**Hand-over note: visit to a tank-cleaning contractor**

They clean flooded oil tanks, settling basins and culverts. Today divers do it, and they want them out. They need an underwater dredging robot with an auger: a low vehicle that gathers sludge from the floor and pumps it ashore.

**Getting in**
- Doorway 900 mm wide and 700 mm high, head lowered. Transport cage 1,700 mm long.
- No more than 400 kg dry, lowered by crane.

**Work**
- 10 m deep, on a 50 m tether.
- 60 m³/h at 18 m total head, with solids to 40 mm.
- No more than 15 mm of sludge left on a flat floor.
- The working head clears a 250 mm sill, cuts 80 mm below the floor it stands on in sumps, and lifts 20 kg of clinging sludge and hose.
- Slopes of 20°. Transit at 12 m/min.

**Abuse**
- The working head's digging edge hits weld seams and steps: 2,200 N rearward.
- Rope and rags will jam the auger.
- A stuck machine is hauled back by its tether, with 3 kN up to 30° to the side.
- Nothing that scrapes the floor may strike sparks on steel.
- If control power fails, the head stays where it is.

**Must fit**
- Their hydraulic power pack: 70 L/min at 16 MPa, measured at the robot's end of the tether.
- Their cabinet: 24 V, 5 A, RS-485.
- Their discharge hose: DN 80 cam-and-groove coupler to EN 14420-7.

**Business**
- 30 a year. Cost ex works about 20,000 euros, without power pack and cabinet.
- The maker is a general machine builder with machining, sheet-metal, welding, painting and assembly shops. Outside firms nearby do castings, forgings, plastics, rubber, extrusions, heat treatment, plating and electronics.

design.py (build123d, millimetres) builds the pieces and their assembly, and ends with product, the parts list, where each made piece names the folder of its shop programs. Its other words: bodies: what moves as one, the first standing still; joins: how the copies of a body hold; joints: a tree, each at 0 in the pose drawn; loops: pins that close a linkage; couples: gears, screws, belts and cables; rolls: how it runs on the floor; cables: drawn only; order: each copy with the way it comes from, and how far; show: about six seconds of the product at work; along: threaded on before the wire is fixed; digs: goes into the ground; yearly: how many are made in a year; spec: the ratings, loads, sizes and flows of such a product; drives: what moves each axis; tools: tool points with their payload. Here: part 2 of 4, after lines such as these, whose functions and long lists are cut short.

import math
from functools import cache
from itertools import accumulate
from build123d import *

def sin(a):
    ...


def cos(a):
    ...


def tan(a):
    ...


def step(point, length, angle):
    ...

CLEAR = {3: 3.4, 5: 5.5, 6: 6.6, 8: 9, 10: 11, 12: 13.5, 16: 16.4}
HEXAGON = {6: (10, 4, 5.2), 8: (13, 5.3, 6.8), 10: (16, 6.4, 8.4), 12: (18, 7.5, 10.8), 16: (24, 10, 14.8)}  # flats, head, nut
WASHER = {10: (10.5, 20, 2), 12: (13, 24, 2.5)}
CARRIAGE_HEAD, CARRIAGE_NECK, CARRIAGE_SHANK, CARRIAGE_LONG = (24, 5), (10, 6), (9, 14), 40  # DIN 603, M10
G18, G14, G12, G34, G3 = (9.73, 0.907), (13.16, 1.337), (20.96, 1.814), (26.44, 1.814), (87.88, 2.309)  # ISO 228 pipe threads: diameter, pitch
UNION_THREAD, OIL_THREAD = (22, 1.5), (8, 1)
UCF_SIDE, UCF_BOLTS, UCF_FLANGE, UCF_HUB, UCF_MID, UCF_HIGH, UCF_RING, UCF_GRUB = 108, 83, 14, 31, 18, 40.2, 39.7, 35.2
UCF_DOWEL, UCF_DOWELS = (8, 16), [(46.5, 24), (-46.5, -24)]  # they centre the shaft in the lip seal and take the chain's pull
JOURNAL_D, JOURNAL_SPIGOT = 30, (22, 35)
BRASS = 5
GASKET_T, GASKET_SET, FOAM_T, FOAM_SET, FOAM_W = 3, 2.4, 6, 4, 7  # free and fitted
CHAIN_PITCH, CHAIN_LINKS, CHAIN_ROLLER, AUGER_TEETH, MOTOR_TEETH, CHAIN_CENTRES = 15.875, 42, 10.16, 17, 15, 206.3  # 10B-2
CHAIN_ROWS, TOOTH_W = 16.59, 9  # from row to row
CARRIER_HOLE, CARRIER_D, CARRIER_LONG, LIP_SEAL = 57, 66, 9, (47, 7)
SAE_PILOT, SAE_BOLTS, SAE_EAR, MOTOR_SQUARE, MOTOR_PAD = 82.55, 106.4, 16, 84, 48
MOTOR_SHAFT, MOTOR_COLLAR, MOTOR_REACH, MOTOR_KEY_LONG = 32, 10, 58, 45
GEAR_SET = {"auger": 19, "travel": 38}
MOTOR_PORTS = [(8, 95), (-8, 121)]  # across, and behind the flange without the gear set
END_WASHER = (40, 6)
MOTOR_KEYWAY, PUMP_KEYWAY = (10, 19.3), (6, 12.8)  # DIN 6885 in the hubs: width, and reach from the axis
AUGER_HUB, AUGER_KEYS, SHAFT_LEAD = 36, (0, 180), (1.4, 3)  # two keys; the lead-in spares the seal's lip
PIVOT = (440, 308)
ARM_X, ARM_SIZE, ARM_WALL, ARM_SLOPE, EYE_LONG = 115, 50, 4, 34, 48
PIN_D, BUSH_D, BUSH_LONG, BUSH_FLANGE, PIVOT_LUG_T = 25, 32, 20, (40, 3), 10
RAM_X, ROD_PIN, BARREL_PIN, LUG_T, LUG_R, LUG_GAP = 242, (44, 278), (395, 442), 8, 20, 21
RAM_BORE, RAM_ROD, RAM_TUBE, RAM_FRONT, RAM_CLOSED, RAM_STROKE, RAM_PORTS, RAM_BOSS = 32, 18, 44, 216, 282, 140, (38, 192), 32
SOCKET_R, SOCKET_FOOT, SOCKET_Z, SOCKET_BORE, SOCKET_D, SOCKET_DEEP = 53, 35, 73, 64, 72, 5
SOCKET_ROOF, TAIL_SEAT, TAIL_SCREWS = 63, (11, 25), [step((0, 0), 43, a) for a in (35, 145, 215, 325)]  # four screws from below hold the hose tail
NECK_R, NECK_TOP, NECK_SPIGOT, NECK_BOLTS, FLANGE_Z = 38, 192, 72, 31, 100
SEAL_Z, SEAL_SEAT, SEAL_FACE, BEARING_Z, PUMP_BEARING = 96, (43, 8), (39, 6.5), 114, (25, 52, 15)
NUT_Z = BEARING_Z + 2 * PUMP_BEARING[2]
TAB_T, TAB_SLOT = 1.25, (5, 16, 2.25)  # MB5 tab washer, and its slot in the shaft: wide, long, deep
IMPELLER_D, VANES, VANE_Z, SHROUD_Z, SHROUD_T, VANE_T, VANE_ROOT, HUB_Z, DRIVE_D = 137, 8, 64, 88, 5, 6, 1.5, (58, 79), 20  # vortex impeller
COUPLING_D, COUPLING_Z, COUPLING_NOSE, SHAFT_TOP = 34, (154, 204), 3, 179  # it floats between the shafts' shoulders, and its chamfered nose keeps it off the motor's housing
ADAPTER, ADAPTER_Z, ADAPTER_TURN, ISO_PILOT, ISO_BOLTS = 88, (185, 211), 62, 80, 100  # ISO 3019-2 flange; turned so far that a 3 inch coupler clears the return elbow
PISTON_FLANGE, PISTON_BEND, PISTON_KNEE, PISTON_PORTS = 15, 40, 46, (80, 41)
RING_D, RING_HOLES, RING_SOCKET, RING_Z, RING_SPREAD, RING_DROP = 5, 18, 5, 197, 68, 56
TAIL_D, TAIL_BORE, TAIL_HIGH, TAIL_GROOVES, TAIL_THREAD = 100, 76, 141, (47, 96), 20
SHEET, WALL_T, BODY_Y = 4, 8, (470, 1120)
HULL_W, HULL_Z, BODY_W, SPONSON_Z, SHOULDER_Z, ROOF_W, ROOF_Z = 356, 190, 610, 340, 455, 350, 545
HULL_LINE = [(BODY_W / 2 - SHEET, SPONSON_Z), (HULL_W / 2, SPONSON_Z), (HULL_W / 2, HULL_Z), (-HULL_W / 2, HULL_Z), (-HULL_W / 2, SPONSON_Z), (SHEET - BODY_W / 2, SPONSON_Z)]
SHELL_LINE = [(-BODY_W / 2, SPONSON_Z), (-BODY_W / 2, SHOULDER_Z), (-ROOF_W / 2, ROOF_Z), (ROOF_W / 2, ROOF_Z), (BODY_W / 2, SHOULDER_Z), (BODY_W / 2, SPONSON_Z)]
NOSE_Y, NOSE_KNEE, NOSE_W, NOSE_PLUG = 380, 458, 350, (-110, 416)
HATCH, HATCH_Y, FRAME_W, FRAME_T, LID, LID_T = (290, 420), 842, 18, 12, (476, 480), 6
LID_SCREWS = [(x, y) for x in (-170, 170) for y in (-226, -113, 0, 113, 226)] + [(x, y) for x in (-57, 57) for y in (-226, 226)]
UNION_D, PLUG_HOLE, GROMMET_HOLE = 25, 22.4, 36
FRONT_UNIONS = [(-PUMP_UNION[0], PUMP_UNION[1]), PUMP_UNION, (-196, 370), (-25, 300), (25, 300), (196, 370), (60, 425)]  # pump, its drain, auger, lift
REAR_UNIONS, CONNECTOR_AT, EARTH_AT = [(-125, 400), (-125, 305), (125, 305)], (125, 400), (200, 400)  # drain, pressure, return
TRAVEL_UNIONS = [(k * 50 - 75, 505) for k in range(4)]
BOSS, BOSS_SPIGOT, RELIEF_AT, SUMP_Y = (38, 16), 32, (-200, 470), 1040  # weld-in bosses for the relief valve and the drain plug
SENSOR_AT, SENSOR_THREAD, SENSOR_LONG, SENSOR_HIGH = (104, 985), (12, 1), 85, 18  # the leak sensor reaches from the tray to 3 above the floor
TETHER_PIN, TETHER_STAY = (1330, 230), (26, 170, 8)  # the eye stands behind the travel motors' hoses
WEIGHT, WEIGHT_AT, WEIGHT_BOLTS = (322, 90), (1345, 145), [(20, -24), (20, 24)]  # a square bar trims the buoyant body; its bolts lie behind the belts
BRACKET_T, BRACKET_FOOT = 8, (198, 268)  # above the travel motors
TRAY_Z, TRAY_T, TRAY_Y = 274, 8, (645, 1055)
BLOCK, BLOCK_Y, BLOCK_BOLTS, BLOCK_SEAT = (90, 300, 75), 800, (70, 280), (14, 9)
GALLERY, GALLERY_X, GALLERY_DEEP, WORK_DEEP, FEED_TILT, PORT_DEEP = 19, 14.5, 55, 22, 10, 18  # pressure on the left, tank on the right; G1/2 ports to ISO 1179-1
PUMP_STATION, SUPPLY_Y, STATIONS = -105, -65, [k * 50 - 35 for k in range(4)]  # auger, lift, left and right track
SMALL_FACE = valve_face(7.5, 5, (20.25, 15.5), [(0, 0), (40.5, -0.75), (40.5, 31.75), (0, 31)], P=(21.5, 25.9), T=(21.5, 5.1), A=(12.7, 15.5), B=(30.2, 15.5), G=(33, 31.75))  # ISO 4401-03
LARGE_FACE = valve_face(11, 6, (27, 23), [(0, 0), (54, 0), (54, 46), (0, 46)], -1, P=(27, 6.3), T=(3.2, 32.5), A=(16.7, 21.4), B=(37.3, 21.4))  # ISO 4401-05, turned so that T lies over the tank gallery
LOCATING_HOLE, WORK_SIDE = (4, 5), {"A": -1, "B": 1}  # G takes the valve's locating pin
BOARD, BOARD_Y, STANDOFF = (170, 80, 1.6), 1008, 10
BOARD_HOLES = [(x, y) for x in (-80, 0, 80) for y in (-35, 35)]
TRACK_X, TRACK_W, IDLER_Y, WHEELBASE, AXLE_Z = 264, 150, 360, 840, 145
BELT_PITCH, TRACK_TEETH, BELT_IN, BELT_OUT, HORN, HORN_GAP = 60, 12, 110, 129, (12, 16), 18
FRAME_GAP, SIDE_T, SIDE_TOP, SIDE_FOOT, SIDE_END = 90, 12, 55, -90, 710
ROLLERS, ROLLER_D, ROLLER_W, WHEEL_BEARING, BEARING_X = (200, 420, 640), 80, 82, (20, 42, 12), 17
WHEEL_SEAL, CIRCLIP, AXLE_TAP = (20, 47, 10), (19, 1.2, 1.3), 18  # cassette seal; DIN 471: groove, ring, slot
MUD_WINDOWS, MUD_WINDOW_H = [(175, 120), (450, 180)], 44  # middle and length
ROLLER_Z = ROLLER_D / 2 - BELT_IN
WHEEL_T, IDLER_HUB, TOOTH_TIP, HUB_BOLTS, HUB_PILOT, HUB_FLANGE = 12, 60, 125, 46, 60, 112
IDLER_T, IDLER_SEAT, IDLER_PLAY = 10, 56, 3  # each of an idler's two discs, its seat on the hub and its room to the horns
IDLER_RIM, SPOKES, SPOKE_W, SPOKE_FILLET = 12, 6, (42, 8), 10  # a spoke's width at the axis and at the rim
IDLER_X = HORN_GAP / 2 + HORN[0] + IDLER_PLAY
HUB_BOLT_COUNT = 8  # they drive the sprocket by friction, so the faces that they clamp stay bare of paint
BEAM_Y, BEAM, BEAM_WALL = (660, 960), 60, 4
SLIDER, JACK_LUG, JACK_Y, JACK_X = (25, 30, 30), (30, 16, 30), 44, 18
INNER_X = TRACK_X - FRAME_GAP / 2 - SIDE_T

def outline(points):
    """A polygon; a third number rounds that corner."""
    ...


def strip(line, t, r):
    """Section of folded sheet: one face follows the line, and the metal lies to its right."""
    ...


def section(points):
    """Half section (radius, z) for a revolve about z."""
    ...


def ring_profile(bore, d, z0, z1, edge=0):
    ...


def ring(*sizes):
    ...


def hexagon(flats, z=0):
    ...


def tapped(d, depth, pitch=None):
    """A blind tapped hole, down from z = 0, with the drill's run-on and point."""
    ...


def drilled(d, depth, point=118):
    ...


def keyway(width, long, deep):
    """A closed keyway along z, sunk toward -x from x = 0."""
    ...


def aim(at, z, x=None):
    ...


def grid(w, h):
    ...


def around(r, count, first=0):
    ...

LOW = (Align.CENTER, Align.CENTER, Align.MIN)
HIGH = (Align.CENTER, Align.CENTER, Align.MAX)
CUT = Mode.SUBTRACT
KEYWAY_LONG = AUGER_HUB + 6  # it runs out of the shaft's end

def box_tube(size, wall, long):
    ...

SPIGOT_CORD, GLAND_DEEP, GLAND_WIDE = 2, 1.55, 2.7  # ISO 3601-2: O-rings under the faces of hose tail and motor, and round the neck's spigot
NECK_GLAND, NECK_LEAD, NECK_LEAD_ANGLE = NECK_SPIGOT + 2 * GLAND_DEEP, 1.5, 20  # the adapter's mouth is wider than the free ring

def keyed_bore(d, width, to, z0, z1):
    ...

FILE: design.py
COUPLING = [(DRIVE_D / 2, COUPLING_Z[0]), (COUPLING_D / 2 - 0.5, COUPLING_Z[0]), (COUPLING_D / 2, COUPLING_Z[0] + 0.5),
            (COUPLING_D / 2, COUPLING_Z[1] - COUPLING_NOSE), (COUPLING_D / 2 - COUPLING_NOSE, COUPLING_Z[1]), (DRIVE_D / 2, COUPLING_Z[1])]


def make_coupling():
    with BuildPart() as coupling:
        revolve(section(COUPLING), Axis.Z)
        add(keyed_bore(DRIVE_D, *PUMP_KEYWAY, *COUPLING_Z), mode=CUT)
    return coupling.part


SLEEVE = (46, PUMP_BEARING[1] - 0.2, NUT_Z, NECK_TOP)


def make_bearing_sleeve():
    with BuildPart() as sleeve:
        revolve(ring(*SLEEVE, 0.5), Axis.Z)
    return sleeve.part


ADAPTER_BORE, PILOT_DEEP, COUNTERBORE = 42, 7, (11, 13)
OIL_PLUG = aim((15, ADAPTER / 2, 197.5), (0, 1, 0))


def make_motor_adapter():
    low, high = ADAPTER_Z
    with BuildPart() as adapter:
        with BuildSketch(Plane.XY.offset(low)):
            RectangleRounded(ADAPTER, ADAPTER, 4)
            Circle(ADAPTER_BORE / 2, mode=CUT)
        extrude(amount=high - low)
        with Locations((0, 0, low)):
            Hole(NECK_SPIGOT / 2, NECK_TOP - low)
            Hole(NECK_GLAND / 2, NECK_LEAD + GLAND_WIDE)
            Cone(NECK_GLAND / 2 + NECK_LEAD * tan(NECK_LEAD_ANGLE), NECK_GLAND / 2, NECK_LEAD, align=LOW, mode=CUT)
        with Locations(OIL_PLUG):
            add(drilled(OIL_THREAD[0] - OIL_THREAD[1], 35), mode=CUT)
            Hole(OIL_THREAD[0] / 2, 10)
        with Locations((0, 0, high)):
            Hole(ISO_PILOT / 2, PILOT_DEEP)
            Hole(ISO_PILOT / 2 + GLAND_WIDE, GLAND_DEEP)
            with Locations(*around(ISO_BOLTS / 2, 4, 45)):
                add(tapped(8, 14), mode=CUT)
            with Locations(*around(NECK_BOLTS, 4)):
                CounterBoreHole(CLEAR[6] / 2, COUNTERBORE[0] / 2, COUNTERBORE[1])
        with Locations(*[aim((s * ADAPTER / 2, y, RING_Z), (s, 0, 0)) for s in (-1, 1) for y in (-RING_HOLES / 2, RING_HOLES / 2)]):
            add(drilled(RING_D + 0.2, RING_SOCKET), mode=CUT)
    return adapter.part


RING_BEND = 7.5
RING_SIDE = [(4, RING_HOLES / 2, 0), (-13, RING_HOLES / 2, 0), (-13, RING_SPREAD / 2, -RING_DROP)]
RING_WAY = RING_SIDE + [(x, -y, z) for x, y, z in RING_SIDE[::-1]]


def make_lifting_ring():
    with BuildPart() as loop:
        with BuildLine() as way:
            FilletPolyline(*RING_WAY, radius=RING_BEND)
        with BuildSketch(Plane(RING_WAY[0], z_dir=(-1, 0, 0))):
            Circle(RING_D / 2)
        sweep(path=way.line)
    return loop.part


TAIL_PILOT, TAIL_FOOT = SOCKET_DEEP - 0.5, (20, 40)  # its foot is thick, for the screws
TAIL = [(TAIL_BORE / 2, TAIL_FOOT[1]), (SOCKET_BORE / 2, TAIL_FOOT[0]), (SOCKET_BORE / 2, -TAIL_PILOT), (SOCKET_D / 2 - 0.86, -TAIL_PILOT), (SOCKET_D / 2 - 0.06, 0.8 - TAIL_PILOT), (SOCKET_D / 2 - 0.06, 0), (TAIL_D / 2, 0), (TAIL_D / 2, TAIL_HIGH),
        (G3[0] / 2, TAIL_HIGH), (G3[0] / 2, TAIL_HIGH + TAIL_THREAD - 2), (G3[0] / 2 - 2, TAIL_HIGH + TAIL_THREAD), (TAIL_BORE / 2, TAIL_HIGH + TAIL_THREAD)]
TAIL_CUTS = [(TAIL_D - 2, z, z + 2) for z in TAIL_GROOVES] + [(84, TAIL_HIGH, TAIL_HIGH + 4)]


def make_hose_tail():
    with BuildPart() as tail:
        revolve(section(TAIL), Axis.Z)  # ends in G3, for a cam-and-groove adapter
        for d, z0, z1 in TAIL_CUTS:
            revolve(ring(d, TAIL_D + 2, z0, z1), Axis.Z, mode=CUT)
        with Locations(*[aim((x, y, 0), (0, 0, -1)) for x, y in TAIL_SCREWS]):
            add(tapped(6, 14), mode=CUT)
    return tail.part


# ---- Body
BODY_LONG = BODY_Y[1] - BODY_Y[0] - 2 * WALL_T
BODY_MID = sum(BODY_Y) / 2


def make_hull():
    with BuildPart() as hull:
        extrude(Plane.XZ * strip(HULL_LINE, SHEET, BRASS), BODY_LONG / 2, both=True)
        with Locations((0, SUMP_Y - BODY_MID, HULL_Z)):
            Hole(BOSS_SPIGOT / 2 + 0.15, SHEET)
    return hull.part


def make_shell():
    with BuildPart() as shell:
        extrude(Plane.XZ * strip(SHELL_LINE, SHEET, BRASS), BODY_LONG / 2, both=True)
        with BuildSketch(Plane.XY.offset(ROOF_Z)), Locations((0, HATCH_Y - BODY_MID)):
            RectangleRounded(*HATCH, 12)
        extrude(amount=-SHEET, mode=CUT)
    return shell.part


def end_wall(holes):
    with BuildPart() as wall:
        with BuildSketch():
            add(outline([(*p, 4) for p in SHELL_LINE + HULL_LINE[1:-1]]))
            for at, d in holes:
                with Locations(at):
                    Circle(d / 2, mode=CUT)
        extrude(amount=WALL_T)
    return wall.part


def make_front_wall():
    return end_wall([(at, UNION_D + 0.3) for at in FRONT_UNIONS])


def make_rear_wall():
    return end_wall([(at, UNION_D + 0.3) for at in REAR_UNIONS + TRAVEL_UNIONS] + [(CONNECTOR_AT, PLUG_HOLE), (EARTH_AT, CLEAR[8]), (RELIEF_AT, BOSS_SPIGOT + 0.3)])


NOSE_LINE = [(NOSE_Y, SPONSON_Z), (NOSE_Y, NOSE_KNEE), (BODY_Y[0] - 3.2, ROOF_Z - 3)]


def make_nose():
    with BuildPart() as nose:
        extrude(Plane.YZ * strip(NOSE_LINE, SHEET, BRASS), NOSE_W / 2 - SHEET, both=True)
        with BuildSketch(Plane.XZ.offset(-NOSE_Y)):
            with Locations((-ARM_X, SPONSON_Z), (ARM_X, SPONSON_Z)):
                RectangleRounded(ARM_SIZE + 10, 32, 6)  # room for the raised arms
            with Locations(NOSE_PLUG):
                Circle(PLUG_HOLE / 2)
            with Locations(FRONT_UNIONS[-1]):
                Circle(GROMMET_HOLE / 2)
        extrude(amount=-SHEET, mode=CUT)
    return nose.part


def make_nose_cheek():
    with BuildPart() as cheek:
        extrude(outline([NOSE_LINE[0], (*NOSE_LINE[1], 9), (BODY_Y[0], ROOF_Z), (BODY_Y[0], SPONSON_Z)]), SHEET / 2, both=True)
    return cheek.part


def lug(pin, r, hole, t, foot):
    """A lug on the nearer end wall, which reaches out to its pin."""
    feet = [(min(abs(y - pin[0]) for y in BODY_Y), z - pin[1]) for z in foot]
    flanks = [step((0, 0), r, math.degrees(math.atan2(z, y) - way * math.acos(r / math.hypot(y, z)))) for (y, z), way in zip(feet, (1, -1))]
    with BuildPart() as plate:
        with BuildSketch():
            Polygon(flanks[0], *feet, flanks[1], align=None)
            Circle(r)
            Circle(hole / 2, mode=CUT)
        extrude(amount=t / 2, both=True)
    return plate.part


def make_pivot_lug():
    return lug(PIVOT, 24, PIN_D, PIVOT_LUG_T, (268, 336))


def make_barrel_lug():
    return lug(BARREL_PIN, LUG_R, CLEAR[16], LUG_T, (400, 472))


def make_tether_lug():
    return lug(TETHER_PIN, 22, 20, PIVOT_LUG_T, (HULL_Z + 4, 266))


def make_tether_stay():  # takes a slanting pull
    wide, long, t = TETHER_STAY
    with BuildPart() as stay:
        extrude(outline([(0, 0), (wide, 0), (wide, 20, 10), (6, long, 3), (0, long)]), t / 2, both=True)
    return stay.part


def make_weight_bracket():
    half, wall_y = WEIGHT[1] / 2, BODY_Y[1] - WEIGHT_AT[0]
    low, high = (z - WEIGHT_AT[1] for z in BRACKET_FOOT)
    with BuildPart() as bracket:
        with BuildSketch():
            add(outline([(wall_y, low), (-half, low, 25), (-10, -half, 10), (half, -half, 6), (half, low + 20, 25), (wall_y, high)]))
            with Locations(*WEIGHT_BOLTS):
                Circle(CLEAR[12] / 2, mode=CUT)
        extrude(amount=BRACKET_T)
    return bracket.part


WEIGHT_TAP = 26
WEIGHT_HOLES = [aim((s * WEIGHT[0] / 2, *at), (s, 0, 0)) for s in (-1, 1) for at in WEIGHT_BOLTS]


def make_counterweight():
    with BuildPart() as weight:
        Box(WEIGHT[0], WEIGHT[1], WEIGHT[1])
        with Locations(*WEIGHT_HOLES):
            add(tapped(12, WEIGHT_TAP), mode=CUT)
    return weight.part


def make_hoist_lug():
    with BuildPart() as eye:
        with BuildSketch():
            add(outline([(-25, -75, 3), (25, -75, 3), (25, 25, 24), (-25, 25, 24)]))
            Circle(11, mode=CUT)
        extrude(amount=LUG_T / 2, both=True)
    return eye.part


def make_hatch_frame():
    with BuildPart() as frame:
        with BuildSketch():
            RectangleRounded(HATCH[0] + 2 * FRAME_W, HATCH[1] + 2 * FRAME_W - 14, 20)
            RectangleRounded(HATCH[0], HATCH[1] - 4, 12, mode=CUT)
        extrude(amount=FRAME_T)
    return frame.part


def make_hatch_flange():
    with BuildPart() as flange:
        with BuildSketch():
            RectangleRounded(*LID, 6)
            RectangleRounded(*HATCH, 12, mode=CUT)
            with Locations(*LID_SCREWS):
                Circle(6 / 2, mode=CUT)  # M6
        extrude(amount=LID_T)
    return flange.part


def make_lid_gasket():
    with BuildPart() as gasket:
        with BuildSketch():
            RectangleRounded(HATCH[0] + 80, LID[1] - 4, 10)
            RectangleRounded(*HATCH, 12, mode=CUT)
            with Locations(*LID_SCREWS):
                Circle(CLEAR[6] / 2, mode=CUT)
        extrude(amount=GASKET_T)
    return gasket.part


def make_lid():
    with BuildPart() as lid:
        with BuildSketch():
            RectangleRounded(*LID, 6)
        extrude(amount=LID_T)
        with Locations(*[(x, y, LID_T) for x, y in LID_SCREWS]):
            CounterSinkHole(CLEAR[6] / 2, 1.12 * 6, counter_sink_angle=90)
    return lid.part


BOARD_SCREWS = [(x, BOARD_Y + y) for x, y in BOARD_HOLES]


def make_tray():
    with BuildPart() as tray:
        with BuildSketch():
            with Locations((0, sum(TRAY_Y) / 2)):
                Rectangle(HULL_W - 2 * SHEET, TRAY_Y[1] - TRAY_Y[0])
            with Locations((0, BLOCK_Y)), Locations(*grid(*BLOCK_BOLTS)):
                Circle(8 / 2, mode=CUT)  # M8
            with Locations(*BOARD_SCREWS):
                Circle(3 / 2, mode=CUT)  # M3
            with Locations(SENSOR_AT):
                Circle(SENSOR_THREAD[0] / 2, mode=CUT)  # M12 x 1
            with Locations((-115, BLOCK_Y), (115, BLOCK_Y)):
                RectangleRounded(70, 250, 15, mode=CUT)  # room for hoses and a spanner
        extrude(amount=TRAY_T)
    return tray.part


VALVE_FACES = [(PUMP_STATION, LARGE_FACE)] + [(y, SMALL_FACE) for y in STATIONS]
WORK_HOLES = [(WORK_SIDE[k], face[k][0], y + face[k][1], face["d"]) for y, face in VALVE_FACES for k in ("AB" if face is SMALL_FACE else "A")]  # the pump valve's B stays shut
LOCATING_HOLES = [(SMALL_FACE["G"][0], y + SMALL_FACE["G"][1]) for y in STATIONS]
FEED_HOLES = [(face[k][0], y + face[k][1], face["d"], tilt) for y, face in VALVE_FACES for k, tilt in (("P", FEED_TILT), ("T", -FEED_TILT * (face is SMALL_FACE)))]
GALLERY_SIDES = [(-1, SUPPLY_Y), (1, SUPPLY_Y), (1, PUMP_STATION - 10)]  # pressure, return, and the pump motor's return


def side_port(s, y, deep):
    return aim((s * BLOCK[0] / 2, y, -deep), (s, 0, 0), (0, 1, 0))


BLOCK_WORK = [side_port(s, y, WORK_DEEP) for s, _, y, _ in WORK_HOLES]
BLOCK_SUPPLY = [side_port(s, y, GALLERY_DEEP) for s, y in GALLERY_SIDES]
BLOCK_ENDS = [aim((x, s * BLOCK[1] / 2, -GALLERY_DEEP), (0, s, 0), (1, 0, 0)) for s in (-1, 1) for x in (-GALLERY_X, GALLERY_X)]


def make_manifold():
    """Five valve faces over a pressure and a tank gallery; work ports A to the left and B to the right."""
    w, long, high = BLOCK
    with BuildPart() as block:
        Box(w, long, high, align=HIGH)
        with Locations(*BLOCK_ENDS[:2]):
            Hole(GALLERY / 2, long)
        with Locations(*BLOCK_SUPPLY):
            Hole(GALLERY / 2, w / 2 - GALLERY_X - 1)
        with Locations(*BLOCK_WORK):
            Hole(GALLERY / 2, PORT_DEEP + 3)
        with Locations(*BLOCK_WORK, *BLOCK_SUPPLY, *BLOCK_ENDS):
            Hole(G12[0] / 2, PORT_DEEP)
        for (s, x, y, d), place in zip(WORK_HOLES, BLOCK_WORK):
            with Locations((x, y)):
                add(drilled(d, WORK_DEEP + 5, 140), mode=CUT)
            with Locations(place):
                Hole(d / 2 - 0.25, w / 2 - s * x)
        for x, y, d, tilt in FEED_HOLES:
            with Locations(Pos(x, y) * Rot(0, tilt, 0) * Pos(0, 0, 2)):
                add(drilled(d, GALLERY_DEEP), mode=CUT)
        for y, face in VALVE_FACES:
            with Locations((0, y)), Locations(*face["screws"]):
                add(tapped(face["screw"], 2 * face["screw"]), mode=CUT)
        with Locations(*LOCATING_HOLES):
            add(drilled(*LOCATING_HOLE, 140), mode=CUT)
        with Locations(*grid(*BLOCK_BOLTS)):
            CounterBoreHole(CLEAR[8] / 2, BLOCK_SEAT[0] / 2, BLOCK_SEAT[1])
    return block.part


def make_valve_board():
    with BuildPart() as board:
        with BuildSketch():
            Rectangle(*BOARD[:2])
            with Locations(*BOARD_HOLES):
                Circle(3.2 / 2, mode=CUT)
        extrude(amount=BOARD[2])
    return board.part


# ---- Track units
def side_plate(rear):
    with BuildSketch() as side:
        add(outline([(-40, 35, 20), (-40, -35, 20), (140, SIDE_FOOT, 40), *rear, (110, SIDE_TOP, 40)]))
        SlotCenterToCenter(24, CLEAR[10], mode=CUT)
        with Locations(*[(y, ROLLER_Z) for y in ROLLERS]):
            Circle(CLEAR[10] / 2, mode=CUT)
        for y, long in MUD_WINDOWS:
            with Locations((y, -5)):
                SlotCenterToCenter(long, MUD_WINDOW_H, mode=CUT)  # lets the mud out
    return side.sketch


def make_outer_plate():
    with BuildPart() as plate:
        extrude(side_plate([(SIDE_END, SIDE_FOOT, 20), (SIDE_END, SIDE_TOP, 10)]), SIDE_T / 2, both=True)
    return plate.part


def make_inner_plate():
    with BuildPart() as plate:
        with BuildSketch():
            add(side_plate([(SIDE_END, SIDE_FOOT, 40), (WHEELBASE + 80, -SIDE_TOP, 25), (WHEELBASE + 80, SIDE_TOP, 25)]))
            with Locations((WHEELBASE, 0)):
                Circle(SAE_PILOT / 2 + 0.2, mode=CUT)
                with Locations((-SAE_BOLTS / 2, 0), (SAE_BOLTS / 2, 0)):
                    Circle(CLEAR[12] / 2, mode=CUT)
        extrude(amount=SIDE_T / 2, both=True)
    return plate.part


def make_frame_top():
    with BuildPart() as top:
        with BuildSketch(), Locations((0, (SIDE_END + 114) / 2)):
            Rectangle(FRAME_GAP, SIDE_END - 130)
        extrude(amount=LID_T)
    return top.part


def make_crossbeam():
    return box_tube(BEAM, BEAM_WALL, 2 * INNER_X)


SEAL_SHOULDER = ROLLER_W / 2 - WHEEL_SEAL[2] - 0.3


def wheel_bore():
    """From the upper face to the lower one: a seal's and a 6004's seat at each end."""
    d, seal, face = WHEEL_BEARING[1] / 2 - 0.01, WHEEL_SEAL[1] / 2, ROLLER_W / 2  # N7
    upper = [(seal + 0.3, face), (seal, face - 0.8), (seal, SEAL_SHOULDER), (d + 0.5, SEAL_SHOULDER), (d, SEAL_SHOULDER - 0.5), (d, BEARING_X), (18, BEARING_X)]
    return upper + [(r, -z) for r, z in upper[::-1]]


def wheel(d, collar=()):
    return [(d / 2 - 1, -ROLLER_W / 2), (d / 2, 1 - ROLLER_W / 2), *collar, (d / 2, ROLLER_W / 2 - 1), (d / 2 - 1, ROLLER_W / 2), *wheel_bore()]


ROLLER_GROOVE = (ROLLER_D - 2 * HORN[1] - 2, -HORN_GAP / 2 - HORN[0] - 1, HORN_GAP / 2 + HORN[0] + 1)


def make_roller():
    with BuildPart() as roller:
        revolve(section(wheel(ROLLER_D)), Axis.Z)
        revolve(ring(ROLLER_GROOVE[0], ROLLER_D + 2, *ROLLER_GROOVE[1:]), Axis.Z, mode=CUT)  # clears the belt's horns
    return roller.part


IDLER_HUB_SECTION = wheel(IDLER_SEAT, ring_profile(IDLER_SEAT, IDLER_HUB, -IDLER_X, IDLER_X))


def make_idler_hub():  # a disc is welded against each shoulder, from outside; the seats inside are bored after welding
    with BuildPart() as hub:
        revolve(section(IDLER_HUB_SECTION), Axis.Z)
    return hub.part


def make_idler_disc():  # two straddle the horns and roll on the belt's unbroken strips, as the rollers do
    inside, (root, tip) = BELT_IN - IDLER_RIM, SPOKE_W
    with BuildSketch() as windows:
        Circle(inside)
        with PolarLocations(0, SPOKES):
            Polygon((0, -root / 2), (inside, -tip / 2), (inside, tip / 2), (0, root / 2), align=None, mode=CUT)
        fillet(windows.vertices(), SPOKE_FILLET)
    with BuildPart() as disc:
        with BuildSketch():
            Circle(BELT_IN)
            Circle(IDLER_SEAT / 2 + 0.2, mode=CUT)
            add(windows.sketch, mode=CUT)
        extrude(amount=IDLER_T)
    return disc.part


AXLE_R = WHEEL_BEARING[0] / 2 - 0.01  # g6: the axle stands still
AXLE_END = [(12.5, BEARING_X), (AXLE_R, BEARING_X), (AXLE_R, FRAME_GAP / 2 - 2.5), (AXLE_R - 1, FRAME_GAP / 2), (0, FRAME_GAP / 2)]
AXLE = [(r, -z) for r, z in AXLE_END[::-1]] + AXLE_END
CIRCLIP_X = BEARING_X + WHEEL_BEARING[2]
AXLE_GROOVES = [(CIRCLIP[0], s * CIRCLIP_X, s * (CIRCLIP_X + CIRCLIP[2])) for s in (-1, 1)]


def make_axle():  # its holes are blind, so that slackening a bolt opens nothing
    with BuildPart() as axle:
        revolve(section(AXLE), Axis.Z)
        for d, z0, z1 in AXLE_GROOVES:
            revolve(ring(d, 30, z0, z1), Axis.Z, mode=CUT)
        with Locations(*[aim((0, 0, s * FRAME_GAP / 2), (0, 0, s)) for s in (-1, 1)]):
            add(tapped(10, AXLE_TAP), mode=CUT)
    return axle.part


def make_slider():
    with BuildPart() as slider:
        Box(*SLIDER)
        with Locations(Rot(0, 90, 0)):
            Hole(CLEAR[10] / 2, SLIDER[0])
    return slider.part

def make_jack_lug():
    with BuildPart() as block:
        with Locations((JACK_LUG[0] / 2, 0)):
            Box(*JACK_LUG)
        with Locations(aim((JACK_X, 0, 0), (0, 1, 0))):
            Hole(10 / 2, JACK_LUG[1])  # M10
    return block.part


def make_track_sprocket():
    with BuildPart() as sprocket:
        with BuildSketch():
            Circle(BELT_IN)
            with PolarLocations(0, TRACK_TEETH):
                add(outline([(BELT_IN - 4, -16), (TOOTH_TIP, -7, 4), (TOOTH_TIP, 7, 4), (BELT_IN - 4, 16)]))
            Circle(HUB_PILOT / 2 + 0.2, mode=CUT)
            with Locations(*around(HUB_BOLTS, HUB_BOLT_COUNT)):
                Circle(CLEAR[10] / 2 + 0.5, mode=CUT)
            with PolarLocations(80, 8):
                Circle(16, mode=CUT)
        extrude(amount=WHEEL_T / 2, both=True)
    return sprocket.part


HUB_FACE = TRACK_X - WHEEL_T / 2 - INNER_X
HUB_END = MOTOR_REACH + END_WASHER[1]
TRACK_HUB = [(MOTOR_SHAFT / 2 + 0.5, MOTOR_COLLAR), (27, MOTOR_COLLAR), (28, MOTOR_COLLAR + 1), (28, HUB_FACE - 12), (HUB_FLANGE / 2, HUB_FACE - 12), (HUB_FLANGE / 2, HUB_FACE), (HUB_PILOT / 2, HUB_FACE),
             (HUB_PILOT / 2, HUB_END - 1), (HUB_PILOT / 2 - 1, HUB_END), (END_WASHER[0] / 2 + 1, HUB_END), (END_WASHER[0] / 2 + 1, MOTOR_REACH), (MOTOR_SHAFT / 2, MOTOR_REACH), (MOTOR_SHAFT / 2, MOTOR_COLLAR + 0.5)]


def make_track_hub():
    with BuildPart() as hub:
        revolve(section(TRACK_HUB), Axis.Z)
        add(keyed_bore(MOTOR_SHAFT, *MOTOR_KEYWAY, MOTOR_COLLAR, MOTOR_REACH), mode=CUT)
        with Locations(*around(HUB_BOLTS, HUB_BOLT_COUNT)):
            Hole(10 / 2, HUB_END)  # M10
    return hub.part


# ---- Bought fasteners
def shank(d, long):
    return section([(0, 0), (0, -long), (d / 2 - 0.6, -long), (d / 2, 0.6 - long), (d / 2, 0)])


@cache
def hex_head(flats, z0, z1):
    corner = flats / 2 / cos(30)
    edge = (corner - flats / 2) * 0.7
    with BuildPart() as head:
        extrude(hexagon(flats, z0), z1 - z0)
        revolve(section([(0, z0), (flats / 2 - 0.1, z0), (corner + 0.1, z0 + edge), (corner + 0.1, z1 - edge), (flats / 2 - 0.1, z1), (0, z1)]), Axis.Z, mode=Mode.INTERSECT)
    return head.part


def make_bolt(d, long):
    with BuildPart() as bolt:
        add(hex_head(HEXAGON[d][0], 0, HEXAGON[d][1]))
        revolve(shank(d, long), Axis.Z)
    return bolt.part


def make_cap_screw(d, long):
    head, key = {5: (8.5, 4), 6: (10, 5), 8: (13, 6), 10: (16, 8), 12: (18, 10)}[d]
    with BuildPart() as screw:
        revolve(section([(0, 0), (head / 2, 0), (head / 2, 0.9 * d), (head / 2 - 0.1 * d, d), (0, d)]), Axis.Z)
        revolve(shank(d, long), Axis.Z)
        extrude(hexagon(key, d), -0.55 * d, mode=CUT)
    return screw.part


def make_countersunk_screw(d, long):
    with BuildPart() as screw:
        revolve(section([(0, 0), (0, -long), (0.4 * d, -long), (d / 2, 0.1 * d - long), (d / 2, -0.62 * d), (1.12 * d, 0)]), Axis.Z)
        extrude(hexagon(d / 2 + 1), -0.44 * d, mode=CUT)
    return screw.part


def make_round_screw(d, long, head, high):
    with BuildPart() as screw:
        revolve(section([(0, 0), (head / 2, 0), (head / 2, 0.25 * high), (0.38 * head, 0.7 * high), (0.22 * head, high), (0, high)]), Axis.Z)
        revolve(shank(d, long), Axis.Z)
        extrude(hexagon(0.6 * d, high), -0.6 * high, mode=CUT)
    return screw.part


def make_carriage_bolt():
    (head, high), (square, deep), (plain, run_out) = CARRIAGE_HEAD, CARRIAGE_NECK, CARRIAGE_SHANK
    dome = (head ** 2 / 4 + high ** 2) / (2 * high)
    with BuildPart() as bolt:
        with Locations((0, 0, high - dome)):
            Sphere(dome)
        split(bisect_by=Plane.XY, keep=Keep.TOP)
        Box(square, square, deep, align=HIGH)
        Cylinder(plain / 2, run_out, align=HIGH)
        revolve(Pos(0, 0, -run_out) * shank(10, CARRIAGE_LONG - run_out), Axis.Z)
    return bolt.part


def make_grub_screw():
    with BuildPart() as screw:
        revolve(shank(6, 6), Axis.Z)
        extrude(hexagon(3), -2.3, mode=CUT)
    return screw.part


def make_nut(d, locking=True):
    flats, _, high = HEXAGON[d]
    with BuildPart() as nut:
        add(hex_head(flats, 0, high))
        if locking:
            revolve(section([(0, high), (0.47 * flats, high), (0.4 * flats, high + 0.3 * d), (0, high + 0.3 * d)]), Axis.Z)
        Hole(d / 2)
    return nut.part


def make_ring(*sizes):
    with BuildPart() as part:
        revolve(ring(*sizes), Axis.Z)
    return part.part


def make_washer(d):
    return make_ring(*WASHER[d][:2], 0, WASHER[d][2])


def make_sealing_ring(size):
    return make_ring(*size[:2], 0, size[2])


def make_dowel():
    return make_ring(0, UCF_DOWEL[0], 0, UCF_DOWEL[1], 0.8)


def make_circlip():
    inner, lug, across = CIRCLIP[0] / 2, 4, 3.8
    with BuildPart() as clip:
        with BuildSketch():
            with Locations((0, 0.5)):
                Circle(inner + 2.1)
            with Locations((-across, -0.6 * inner), (across, -0.6 * inner)):
                Rectangle(lug, inner + lug, align=(Align.CENTER, Align.MAX))
            Circle(inner + lug, mode=Mode.INTERSECT)
            Circle(inner, mode=CUT)
            Rectangle(2 * across - lug, inner + 2 * lug, align=(Align.CENTER, Align.MAX), mode=CUT)
            with Locations((-across, -10.9), (across, -10.9)):
                Circle(1, mode=CUT)
        extrude(amount=CIRCLIP[1])
    return clip.part


def make_key(width, high, long):
    with BuildPart() as key:
        with BuildSketch(Plane.YZ):
            SlotOverall(long, width, rotation=90)
        extrude(amount=high)
    return key.part


def make_auger_key():
    """Form AB: its square end is flush with the sprocket's face, at z = 0."""
    with BuildPart() as key:
        with Locations((0, 0, KEYWAY_LONG / 2 - AUGER_HUB)):
            add(make_key(8, 7, KEYWAY_LONG))
        split(bisect_by=Plane.XY, keep=Keep.BOTTOM)
    return key.part


def make_standoff():
    with BuildPart() as post:
        extrude(hexagon(5.5), STANDOFF)
        Cylinder(1.5, 6, align=HIGH)
        with Locations((0, 0, STANDOFF)):
            Hole(1.5, 6)
    return post.part


# ---- Bought bearings and seals
def make_bearing_ring(size, outer):
    bore, d, wide = size
    wall = (d - bore) * 0.16
    return make_ring(bore + 2 * wall + 0.1, d, 0, wide, 0.3) if outer else make_ring(bore, bore + 2 * wall, 0, wide)


def make_flange_housing():
    with BuildPart() as housing:
        with BuildSketch():
            RectangleRounded(UCF_SIDE, UCF_SIDE, (UCF_SIDE - UCF_BOLTS) / 2)
        extrude(amount=UCF_FLANGE)
        fillet(housing.edges().group_by(Axis.Z)[-1], 1.5)
        revolve(section([(0, UCF_FLANGE), (39.5, UCF_FLANGE), (37, UCF_HUB, 2), (31, UCF_HUB), (31, UCF_MID + 9), (0, UCF_MID + 9)]), Axis.Z)
        for a in range(45, 360, 90):  # a rib toward each bolt
            extrude(Rot(0, 0, a) * section([(36, UCF_FLANGE), (46, UCF_FLANGE), (36, UCF_HUB - 3)]), 3, both=True)
        with Locations(aim((0, 0, 23), (-1, 0, 0))):  # grease nipple
            Cylinder(5.5, 42, align=LOW)
            Cylinder(2.5, 50, align=LOW)
        Cylinder(45, 10, mode=CUT)
        Hole(UCF_RING / 2 + 0.05)
        with Locations(*grid(UCF_BOLTS, UCF_BOLTS)):
            Hole(6)
        with Locations(*UCF_DOWELS):
            Hole(UCF_DOWEL[0] / 2, UCF_DOWEL[1] - BRASS + 1)
    return housing.part


GRUBS = [Pos(0, 0, UCF_GRUB) * Rot(0, 0, a) * Rot(0, 90, 0) for a in (-120, 120)]


def make_flange_ring():
    with BuildPart() as inner:
        revolve(ring(JOURNAL_D, UCF_RING, UCF_HIGH - 38.1, UCF_HIGH, 0.6), Axis.Z)
        with Locations(*GRUBS):
            Cylinder(3, UCF_RING, align=LOW, mode=CUT)
    return inner.part


def make_lip_seal():
    r, out, wide = JOURNAL_D / 2, LIP_SEAL[0] / 2 + 0.12, LIP_SEAL[1]  # its rubber skin is oversize
    with BuildPart() as seal:
        revolve(section([(r + 1.5, 0), (out, 0), (out, wide), (out - 2.3, wide), (out - 2.3, 2), (r + 2.5, 2), (r + 2.5, wide - 0.5), (r + 1.5, wide - 0.5), (r, 5), (r + 1.5, 2)]), Axis.Z)
    return seal.part


SEAL_TRACK, SEAL_SHIELD = WHEEL_SEAL[0] / 2 + 2, WHEEL_SEAL[1] / 2 - 2.2


def make_wheel_seal():
    """A cassette's outer part, which turns with the wheel: its case, two mud lips and a grease lip. z = 0 faces the mud."""
    r, out, wide = SEAL_TRACK, WHEEL_SEAL[1] / 2 + 0.12, WHEEL_SEAL[2]  # its rubber skin is oversize
    lips = [p for z in (7.5, 5.5, 3.5) for p in ((r + 1.2, z + 0.7), (r, z), (r + 1.2, z - 0.7))]
    with BuildPart() as seal:
        revolve(section([(SEAL_SHIELD + 0.4, 0), (out, 0), (out, wide), (r + 3.5, wide), (r + 3.5, wide - 1.2), (r + 1.2, wide - 1.2), *lips, (r + 1.2, 2), (SEAL_SHIELD - 1.6, 2), (SEAL_SHIELD - 1.6, 5), (SEAL_SHIELD + 0.4, 5)]), Axis.Z)
    return seal.part


def make_seal_sleeve():
    """A cassette's inner part, which stands with the axle: the lips' hardened track, a shield whose rim makes a labyrinth with the case, and a rolled end that keeps the two together."""
    r, wide = WHEEL_SEAL[0] / 2 - 0.05, WHEEL_SEAL[2]  # its rubber-lined bore grips the axle
    with BuildPart() as sleeve:
        revolve(section([(r, 0), (SEAL_SHIELD, 0), (SEAL_SHIELD, 4.5), (SEAL_SHIELD - 1.2, 4.5), (SEAL_SHIELD - 1.2, 1.5), (SEAL_TRACK, 1.5), (SEAL_TRACK, wide - 0.8), (SEAL_TRACK + 3, wide - 0.8), (SEAL_TRACK + 3, wide), (r, wide)]), Axis.Z)
    return sleeve.part


def make_o_ring(middle, cord):
    with BuildPart() as seal:
        Torus(middle / 2, cord / 2)
    return seal.part


def make_seal_seat():
    return make_ring(PUMP_BEARING[0] + 2, SEAL_FACE[0], SEAL_Z, SEAL_Z + SEAL_FACE[1])


def make_seal_cup():
    inside, out, back = SEAL_FACE[0] / 2, SEAL_SEAT[0] / 2 + 0.3, SEAL_Z + SEAL_SEAT[1]
    with BuildPart() as cup:
        revolve(section([(inside, SEAL_Z + 0.5), (out, SEAL_Z + 0.5), (out, back - 1), (out - 0.8, back), (15.5, back), (15.5, SEAL_Z + SEAL_FACE[1]), (inside, SEAL_Z + SEAL_FACE[1])]), Axis.Z)
    return cup.part


def make_seal_head():
    with BuildPart() as head:
        revolve(section([(12.5, HUB_Z[1]), (20, HUB_Z[1]), (20, SEAL_Z - 5), (17, SEAL_Z - 3), (17, SEAL_Z), (14, SEAL_Z), (14, SEAL_Z - 4), (12.5, SEAL_Z - 4)]), Axis.Z)
    return head.part


def make_lock_nut():
    with BuildPart() as nut:
        revolve(section([(12.5, 0), (16, 0), (19, 1.7), (19, 7), (12.5, 7)]), Axis.Z)
        with PolarLocations(19, 4):
            Box(4, 5, 20, mode=CUT)
    return nut.part


def make_tab_washer():
    """One tab lies in the shaft's slot, and one is bent up into the nut."""
    with BuildPart() as washer:
        revolve(section([(12.5, 0), (16, 0), (21, 2.3), (21, 2.3 + TAB_T), (16, TAB_T), (12.5, TAB_T)]), Axis.Z)
        with PolarLocations(20.5, 13, 180 / 13):
            Box(8, 3.6, 20, mode=CUT)
        with Locations((11.75, 0)):
            Box(2.5, TAB_SLOT[0] - 0.2, TAB_T, align=LOW)
        with Locations((17.9, 0, TAB_T)):
            Box(TAB_T, 4.6, 5, align=LOW)
    return washer.part


# ---- Bought drives
def motor_port(kind, k):
    across, behind = MOTOR_PORTS[k]
    return aim((across, MOTOR_PAD, -behind - GEAR_SET[kind]), (0, 1, 0), (0, 0, -1))


def make_orbital_motor(kind):
    ends = [SAE_EAR, 52, 52 + GEAR_SET[kind], 65 + GEAR_SET[kind], 79 + GEAR_SET[kind], 132 + GEAR_SET[kind]]
    with BuildPart() as motor:
        with BuildSketch():
            add(outline([(-76, 0, 13), (0, -54, 44), (76, 0, 13), (0, 54, 44)]))
            with Locations((-SAE_BOLTS / 2, 0), (SAE_BOLTS / 2, 0)):
                Circle(13)
                Circle(CLEAR[12] / 2, mode=CUT)
        extrude(amount=-SAE_EAR)
        Cylinder(SAE_PILOT / 2, 6, align=LOW)
        for a, b in zip(ends, ends[1:]):  # bearing housing, gear set, two valve plates, port housing
            with BuildSketch(Plane.XY.offset(-a)):
                RectangleRounded(MOTOR_SQUARE, MOTOR_SQUARE, 22)
            extrude(amount=a - b)
            chamfer(motor.edges().group_by(Axis.Z)[0], 1 if b < ends[-1] else 7)
        for s in (-1, 1):  # the port housing's flanks fall back between the tie bolts
            flank = [(s * (MOTOR_SQUARE / 2 + x), -z) for x, z in ((0, ends[4] + 28), (-8, ends[4] + 38), (-8, ends[5]), (1, ends[5]), (1, ends[4] + 28))]
            extrude(section(flank), 21, both=True, mode=CUT)
        with Locations(aim((MOTOR_SQUARE / 2, -8, -ends[4] - 21), (1, 0, 0))):  # the plug of a check valve
            Cylinder(4.5, 1, align=LOW)
            extrude(Plane(aim((MOTOR_SQUARE / 2 + 1, -8, -ends[4] - 21), (1, 0, 0))) * hexagon(4), -3, mode=CUT)
        with Locations(*[(x, y, -ends[4] - 1) for x, y in grid(62, 62)]):  # tie bolts in their bosses
            Cylinder(9, 50, align=HIGH)
            Cylinder(6.5, 57, align=HIGH)
        with BuildSketch(Plane.XZ.offset(-MOTOR_PAD)), Locations((0, -ends[4] - 29)):
            RectangleRounded(50, 56, 8)
        extrude(amount=16)
        with Locations((-SAE_BOLTS / 2, 0, -SAE_EAR), (SAE_BOLTS / 2, 0, -SAE_EAR)):
            Cylinder(14, ends[1] - SAE_EAR - 4, align=HIGH, mode=CUT)
        with Locations(motor_port(kind, 0), motor_port(kind, 1)):
            Hole(G12[0] / 2, 16)
        Hole(19.05, 60)
    return motor.part


MOTOR_KEY = (MOTOR_COLLAR + MOTOR_REACH - 1) / 2


def make_orbital_shaft():
    with BuildPart() as shaft:
        revolve(section([(0, -59.9), (19, -59.9), (19, MOTOR_COLLAR), (MOTOR_SHAFT / 2, MOTOR_COLLAR), (MOTOR_SHAFT / 2, MOTOR_REACH - 1.5), (MOTOR_SHAFT / 2 - 1, MOTOR_REACH - 0.5), (0, MOTOR_REACH - 0.5)]), Axis.Z)
        with Locations((MOTOR_SHAFT / 2, 0, MOTOR_KEY)):
            add(keyway(10, MOTOR_KEY_LONG, 5), mode=CUT)
        with Locations((0, 0, MOTOR_REACH - 0.5)):
            Hole(4, 20)
    return shaft.part


BENT = Pos(0, 0, PISTON_KNEE) * Rot(0, PISTON_BEND, 0)
PISTON_PORT = [BENT * aim((0, s * PISTON_PORTS[1], PISTON_PORTS[0]), (0, s, 0), (0, 0, -1)) for s in (1, -1)]
DRAIN_PORT = BENT * aim((-42, 0, 14), (-1, 0, 0), (0, 0, -1))


def make_piston_motor():
    with BuildPart() as motor:
        with BuildSketch():
            RectangleRounded(ADAPTER, ADAPTER, 9)
            with Locations(*around(ISO_BOLTS / 2, 4, 45)):
                Circle(CLEAR[8] / 2, mode=CUT)
        extrude(amount=PISTON_FLANGE)
        Cylinder(ISO_PILOT / 2 - 0.02, PILOT_DEEP - 1, align=HIGH)
        rows = [(Pos(0, 0, PISTON_FLANGE), 76, 76), (Pos(0, 0, 30) * Rot(0, 6, 0), 76, 76), (Pos(3, 0, PISTON_KNEE) * Rot(0, 22, 0), 80, 78), (BENT * Pos(0, 0, 28), 78, 78), (BENT * Pos(0, 0, 58), 74, 76)]
        for place, a, b in rows:
            with BuildSketch(Plane(place)):
                RectangleRounded(a, b, 32)
        loft()
        with BuildSketch(Plane(BENT * Pos(0, 0, 52))):  # collar
            RectangleRounded(78, 80, 32)
        extrude(amount=6)
        with BuildSketch(Plane(BENT * Pos(0, 0, 59))):  # port cover
            RectangleRounded(72, 78, 16)
        extrude(amount=38)
        with Locations(BENT * Pos(0, 0, 50)):
            Cylinder(33, 10, align=LOW)
            with Locations(*grid(56, 58)):  # its screws
                Cylinder(9.5, 47, align=LOW)
                Cylinder(6.5, 52, align=LOW)
        with Locations(*[(x, y, PISTON_FLANGE) for x, y in around(ISO_BOLTS / 2, 4, 45)]):
            Cylinder(7, 36, align=LOW, mode=CUT)  # room for the flange's screws
        with BuildSketch(Plane.XZ.offset(34), Plane.XZ.offset(-44)), Locations((12, 46)):  # a pocket in each flank
            SlotOverall(52, 24, rotation=90 - PISTON_BEND + 10)
        extrude(amount=10, mode=CUT)
        with Locations(*PISTON_PORT):
            Cylinder(16, 12, align=HIGH)
            Hole(G12[0] / 2, 16)
        with Locations(BENT * Pos(-35, 0, 42)):  # rating plate
            Box(12, 40, 28)
        with BuildSketch(Plane(aim((-40.5, 0, 42), (-cos(8), 0, sin(8)), (0, 1, 0)))):
            SlotOverall(46, 24, rotation=90)
        extrude(amount=-14)
        with Locations(DRAIN_PORT):
            Cylinder(11, 12, align=HIGH)
            Hole(G14[0] / 2, 12)
        Hole(15.05, 40)
    return motor.part


PISTON_END = SHAFT_TOP + 1 - ADAPTER_Z[1]
PISTON_KEY = PISTON_END + 12


def make_piston_shaft():
    shoulder = 0.3 - (PILOT_DEEP - 1)  # just inside the pilot's face
    with BuildPart() as shaft:
        revolve(section([(0, PISTON_END), (DRIVE_D / 2 - 0.5, PISTON_END), (DRIVE_D / 2, PISTON_END + 0.5), (DRIVE_D / 2, shoulder), (15, shoulder), (15, 39.9), (0, 39.9)]), Axis.Z)
        with Locations((DRIVE_D / 2, 0, PISTON_KEY)):
            add(keyway(6, 18, 3.5), mode=CUT)
    return shaft.part


def make_barrel():
    with BuildPart() as barrel:
        revolve(section([(0, 22), (RAM_TUBE / 2 - 2, 22), (RAM_TUBE / 2, 24), (RAM_TUBE / 2, RAM_FRONT - 12), (RAM_TUBE / 2 + 2, RAM_FRONT - 12), (RAM_TUBE / 2 + 2, RAM_FRONT - 1), (RAM_TUBE / 2 + 1, RAM_FRONT),
                         (RAM_ROD / 2 + 0.05, RAM_FRONT), (RAM_ROD / 2 + 0.05, RAM_FRONT - 26), (RAM_BORE / 2, RAM_FRONT - 26), (RAM_BORE / 2, 32), (0, 32)]), Axis.Z)
        with Locations(Rot(0, 0, 45)), PolarLocations(RAM_TUBE / 2 + 2, 4), Locations((0, 0, RAM_FRONT)):
            Box(8, 6, 12, mode=CUT)  # the gland's spanner slots
        with BuildSketch(Plane.YZ):
            Circle(16)
            with Locations((0, 12)):
                Rectangle(26, 22)
            Circle(8.1, mode=CUT)
        extrude(amount=LUG_GAP / 2 - 0.5, both=True)
        with Locations(*[aim((0, RAM_BOSS, z), (0, 1, 0)) for z in RAM_PORTS]):
            Cylinder(12, 14, align=HIGH)
            Hole(G14[0] / 2, 12)
    return barrel.part


def make_rod():
    """Its origin is the eye's pin."""
    tail = 32 - RAM_CLOSED
    with BuildPart() as rod:
        revolve(section([(0, tail), (RAM_BORE / 2 - 0.05, tail), (RAM_BORE / 2 - 0.05, tail + 18), (RAM_ROD / 2, tail + 18), (RAM_ROD / 2, -40), (0, -40)]), Axis.Z)
    return rod.part


def make_rod_eye():
    with BuildPart() as eye:
        revolve(section([(0, -14), (6, -14), (12, -32), (12, -64), (RAM_ROD / 2, -64), (RAM_ROD / 2, -40), (0, -40)]), Axis.Z)
        with BuildSketch(Plane.YZ):
            Circle(17)
            Circle(8.1, mode=CUT)
        extrude(amount=LUG_GAP / 2 - 0.5, both=True)
        with Locations((0, 0, -32)):
            Box(LUG_GAP - 1, 40, 100, mode=Mode.INTERSECT)
    return eye.part


def pitch_radius(teeth):
    return CHAIN_PITCH / 2 / sin(180 / teeth)


HUB_R = 27
HUB_GRUBS = [(Pos(0, 0, 5 - AUGER_HUB) * Rot(0, 0, a) * Rot(0, 90, 0), JOURNAL_D / 2 + above) for a, above in ((0, 3), (180, 3))]  # one on each key


def make_chain_sprocket(teeth, bore, key, long, grubs=(), keys=(0,)):
    """A tooth gap and the keyway point along +x; the hub runs back from the teeth's face at z = 0."""
    r = pitch_radius(teeth)
    with BuildPart() as sprocket:
        with BuildSketch(Plane.XY, Plane.XY.offset(-CHAIN_ROWS)):
            Circle(r + 3.4)
            with PolarLocations(r, teeth):
                Circle(CHAIN_ROLLER / 2 + 0.1, mode=CUT)
                Polygon((-2.2, -4.6), (5, -7.4), (5, 7.4), (-2.2, 4.6), align=None, mode=CUT)
        extrude(amount=-TOOTH_W)
        Cylinder(HUB_R, long, align=HIGH)
        for place, _ in grubs:
            with Locations(place):
                Cylinder(3, HUB_R + 1, align=LOW, mode=CUT)
        with Locations(*[Rot(0, 0, a) for a in keys]):
            add(keyed_bore(bore, key, bore / 2 + 3.3, -long, 0), mode=CUT)
    return sprocket.part


CHAIN_LEAN = math.degrees(math.asin((pitch_radius(AUGER_TEETH) - pitch_radius(MOTOR_TEETH)) / CHAIN_CENTRES))
CHAIN_RUN = CHAIN_CENTRES * cos(CHAIN_LEAN) / CHAIN_PITCH
CHAIN_WRAP = MOTOR_TEETH * (0.5 - CHAIN_LEAN / 180)


def chain_pin(s):
    """Pin s of the loop; the auger's sprocket is at the origin and the motor's on +x."""
    big, small = pitch_radius(AUGER_TEETH), pitch_radius(MOTOR_TEETH)
    if s < CHAIN_RUN:
        return step(step((0, 0), big, 90 - CHAIN_LEAN), s * CHAIN_PITCH, -CHAIN_LEAN)
    if s < CHAIN_RUN + CHAIN_WRAP:
        return step((CHAIN_CENTRES, 0), small, 90 - CHAIN_LEAN - (s - CHAIN_RUN) * 360 / MOTOR_TEETH)
    if s < 2 * CHAIN_RUN + CHAIN_WRAP:
        return step(step((CHAIN_CENTRES, 0), small, CHAIN_LEAN - 90), (s - CHAIN_RUN - CHAIN_WRAP) * CHAIN_PITCH, 180 + CHAIN_LEAN)
    return step((0, 0), big, CHAIN_LEAN - 90 - (s - 2 * CHAIN_RUN - CHAIN_WRAP) * 360 / AUGER_TEETH)


def make_chain():
    pins = [Vector(chain_pin(s)) for s in range(CHAIN_LINKS)]
    links = [Location((p + q) / 2, math.degrees(math.atan2(q.Y - p.Y, q.X - p.X))) for p, q in zip(pins, pins[1:] + pins[:1])]
    with BuildPart() as chain:
        for places, z in ((links[::2], 5.7), (links[1::2], 7.5)):  # inner and outer plates of both rows
            with BuildSketch(*[Plane.XY.offset(row * CHAIN_ROWS / 2 + s * z) for row in (-1, 1) for s in (-1, 1)]), Locations(*places):
                SlotCenterToCenter(CHAIN_PITCH, 14.7)
            extrude(amount=0.85, both=True)
        with Locations(*pins):
            Cylinder(2.5, CHAIN_ROWS + 18.6)
            with Locations((0, 0, -CHAIN_ROWS / 2), (0, 0, CHAIN_ROWS / 2)):
                Cylinder(CHAIN_ROLLER / 2, 10)
    return chain.part


def belt_place(s):
    """A place s along the belt's pitch line, from the top of the idler; its y points outward."""
    turn = BELT_PITCH * TRACK_TEETH / 2
    for long, at in ((WHEELBASE, lambda s: (s, 0)), (turn, lambda s: (WHEELBASE, -180 * s / turn)), (WHEELBASE, lambda s: (WHEELBASE - s, 180)), (turn, lambda s: (0, 180 - 180 * s / turn))):
        if s < long:
            return Location((at(s)[0], 0), at(s)[1])
        s -= long


BELT_LINKS = 2 * WHEELBASE // BELT_PITCH + TRACK_TEETH


def make_belt():
    cores = [belt_place((k + 0.5) * BELT_PITCH) for k in range(BELT_LINKS)]
    with BuildPart() as belt:
        with BuildSketch():
            with Locations((WHEELBASE / 2, 0)):
                SlotCenterToCenter(WHEELBASE, 2 * BELT_OUT)
                SlotCenterToCenter(WHEELBASE, 2 * BELT_IN, mode=CUT)
            with Locations(*cores):  # tread bars
                Polygon((-17, BELT_OUT - 4), (17, BELT_OUT - 4), (11, AXLE_Z), (-11, AXLE_Z), align=None)
        extrude(amount=TRACK_W / 2, both=True)
        with BuildSketch(Plane.XY.offset(HORN_GAP / 2), Plane.XY.offset(-HORN_GAP / 2 - HORN[0])), Locations(*cores):
            Polygon((-6, BELT_IN - HORN[1]), (6, BELT_IN - HORN[1]), (12, BELT_IN + 2), (-12, BELT_IN + 2), align=None)
        extrude(amount=HORN[0])
        with BuildSketch(), Locations(*[belt_place(k * BELT_PITCH) for k in range(BELT_LINKS)]):  # holes for the sprocket's teeth
            Polygon((-20, BELT_IN - 6), (20, BELT_IN - 6), (12, BELT_OUT + 1), (-12, BELT_OUT + 1), align=None)
        extrude(amount=HORN_GAP / 2 - 1, both=True, mode=CUT)
    return belt.part


# ---- Bought hydraulics
def bent_end(start, turn, bend=20, run=6):
    """Where a tube that rises to start and then turns toward +x ends."""
    return Pos(bend * (1 - cos(turn)), 0, start + bend * sin(turn)) * Rot(0, turn, 0) * Pos(0, 0, run)


@cache
def ferrule(d, long):
    """A crimped sleeve along z, open for a hose of diameter d."""
    waist = [(d / 2 + 2.2 - 0.7 * (k in (1, 3)), 2 + k * (long - 2) / 6) for k in (0, 1, 2, 3, 4, 6)]
    with BuildPart() as sleeve:
        revolve(section([(3, 0), (d / 2 + 0.8, 0), *waist, (d / 2, long), (d / 2, 4), (3, 4)]), Axis.Z)
    return sleeve.part


FERRULE, HOSE_D, PUMP_HOSE_D, LIFT_HOSE_D = 26, 16, 19, 12
NUT_TOP = 25
STUD_LONG = 14  # ISO 1179-2, G1/2
AUGER_ELBOW, PUMP_ELBOW, DRAIN_BEND, BLOCK_ELBOW, TRAVEL_ELBOW = (27, 75, 20, 6), (25.5, 90, 18, 12), (30, 80), (25.5, 45, 18, 2), (8, 90, 14, 2)  # start, turn, bend, run


def hose_stub(thread, flats, long):
    """A port adapter with the hose's swivel nut on it."""
    with BuildPart() as stub:
        revolve(shank(thread, long), Axis.Z)
        Cylinder(flats / 2, 2, align=LOW)
        add(hex_head(flats - 3, 2, 9))
        add(hex_head(flats - 5, 9, NUT_TOP))
        Hole(3)
    return stub.part


def make_hose_end():
    with BuildPart() as end:
        add(hose_stub(G12[0], 25, STUD_LONG))
        with Locations((0, 0, NUT_TOP)):
            add(ferrule(HOSE_D, FERRULE))
    return end.part


def bent_tube(d, z, start, turn, bend=20, run=6):
    with BuildPart() as tube:
        with BuildLine(Plane.XZ) as way:
            Line((0, z), (0, start))
            arc = JernArc((0, start), (0, 1), bend, -turn)
            Line(arc @ 1, arc @ 1 + (arc % 1) * run)
        with BuildSketch(Plane.XY.offset(z)):
            Circle(d / 2)
            Circle(3, mode=CUT)
        sweep(path=way.line)
    return tube.part


def make_elbow_end(d, elbow):
    with BuildPart() as end:
        add(hose_stub(G12[0], 25, STUD_LONG))
        add(bent_tube(12, NUT_TOP, *elbow))
        with Locations(bent_end(*elbow)):
            add(ferrule(d, FERRULE))
    return end.part


DRAIN_OUT = aim((12, 0, 20), (1, 0, 0), (0, 0, -1))
CHECK_LONG = 62


def make_drain_elbow():
    with BuildPart() as elbow:
        revolve(shank(G14[0], 10), Axis.Z)
        add(hex_head(17, 0, 10))
        Cylinder(8, 20, align=LOW)
        with Locations((0, 0, 20)):
            Sphere(9)
        with Locations(DRAIN_OUT):
            Cylinder(8.5, 12, align=HIGH)
            Cylinder(G14[0] / 2, 10, align=LOW)
    return elbow.part


def make_check_valve():
    with BuildPart() as valve:
        add(hex_head(22, 0, CHECK_LONG))
        Hole(3)
        with Locations((0, 0, 0), (0, 0, CHECK_LONG)):
            Hole(G14[0] / 2, 12)
    return valve.part


def make_drain_end():
    with BuildPart() as end:
        add(hose_stub(G14[0], 22, 9))
        add(bent_tube(10, NUT_TOP, *DRAIN_BEND))
        with Locations(bent_end(*DRAIN_BEND)):
            add(ferrule(HOSE_D, FERRULE))
    return end.part


BANJO_HIGH = 16
BANJO_OUT = aim((20, 0, BANJO_HIGH / 2), (1, 0, 0))


def make_banjo():
    with BuildPart() as banjo:
        with Locations((0, 0, BANJO_HIGH / 2)):
            Sphere(13)
            Box(30, 30, BANJO_HIGH, mode=Mode.INTERSECT)
        with Locations(BANJO_OUT):
            Cylinder(5, 12, align=HIGH)
            add(ferrule(LIFT_HOSE_D, 22))
        Hole(G14[0] / 2 + 0.1)
    return banjo.part


def make_banjo_bolt():
    with BuildPart() as bolt:
        add(hex_head(19, 0, 11))
        revolve(shank(G14[0], BANJO_HIGH + 10), Axis.Z)
    return bolt.part


TEE_THREAD, TEE_NUT, TEE_RUN = (12, 1.5), 10, 25  # DIN 2353, 6 L
TEE_WAYS = [aim((0, 0, 0), way) for way in ((-1, 0, 0), (1, 0, 0), (0, 0, 1))]


def make_tee():
    with BuildPart() as tee:
        Box(2 * TEE_NUT, 17, 2 * TEE_NUT)
        with Locations(*TEE_WAYS):
            Cylinder(TEE_THREAD[0] / 2, TEE_NUT + 9, align=LOW)
            Cylinder(2, TEE_RUN, align=LOW, mode=CUT)
    return tee.part


def make_tee_end():
    with BuildPart() as end:
        add(hex_head(15, TEE_NUT, TEE_RUN))
        Hole(TEE_THREAD[0] / 2, TEE_NUT + 10)
        Hole(2, TEE_RUN)
        with Locations((0, 0, TEE_RUN)):
            add(ferrule(LIFT_HOSE_D, FERRULE))
    return end.part


UNION_COLLAR, UNION_NIPPLE, SWIVEL_Z = 6, 12, (-10, 7)
UNION_TIPS = (-WALL_T - UNION_COLLAR - UNION_NIPPLE, UNION_COLLAR + UNION_NIPPLE)


def make_wall_union():  # threaded on both sides, so that every hose is changed from its own side
    with BuildPart() as union:
        revolve(ring(12, UNION_THREAD[0], *UNION_TIPS, 0.6), Axis.Z)
        revolve(ring(12, UNION_D, -WALL_T - UNION_COLLAR, UNION_COLLAR), Axis.Z)
    return union.part


def swivel_nut(flats, top):
    """It screws on to a union whose tip is at z = 0."""
    with BuildPart() as nut:
        add(hex_head(flats, SWIVEL_Z[0], top))
        Cylinder(UNION_THREAD[0] / 2, -SWIVEL_Z[0], align=HIGH, mode=CUT)
        Hole(3, top)
    return nut.part


def make_swivel_end(d, elbow=None):
    with BuildPart() as end:
        add(swivel_nut(27, SWIVEL_Z[1]))
        if elbow:
            add(bent_tube(12, SWIVEL_Z[1], *elbow))
        with Locations(bent_end(*elbow) if elbow else Pos(0, 0, SWIVEL_Z[1])):
            add(ferrule(d, FERRULE))
    return end.part


COUPLERS = {"Drain": (10, 19.8), "Pressure": (12.5, 24.6), "Return": (16, 27)}  # ISO 16028: size and nose; three sizes, so that no two are mixed up


def make_coupler(name):
    r = COUPLERS[name][1] / 2
    with BuildPart() as coupler:
        add(swivel_nut(32, 30))
        revolve(section([(0, 30), (r, 30), (r, 42), (r - 1.5, 43.5), (r - 1.5, 46), (r, 47.5), (r, 52), (r - 0.8, 52.8), (0, 52.8)]), Axis.Z)
    return coupler.part


def make_union_nut():
    with BuildPart() as nut:
        add(hex_head(30, 0, 8))
        Hole(UNION_THREAD[0] / 2)
    return nut.part


def make_plug(d, long, flats):
    with BuildPart() as plug:
        Cylinder(flats / 2 + 3, 3, align=LOW)
        add(hex_head(flats, 3, 10))
        revolve(shank(d, long), Axis.Z)
    return plug.part


def make_oil_plug():
    with BuildPart() as plug:
        revolve(shank(OIL_THREAD[0], 8), Axis.Z)
        revolve(ring(0, 12, 0, 3, 0.5), Axis.Z)
        extrude(hexagon(4, 3), -4, mode=CUT)
    return plug.part


def make_gallery_plug():
    with BuildPart() as plug:
        revolve(shank(G12[0], STUD_LONG), Axis.Z)
        revolve(ring(0, 27, 0, 5, 0.5), Axis.Z)
        extrude(hexagon(10, 5), -7.5, mode=CUT)
    return plug.part
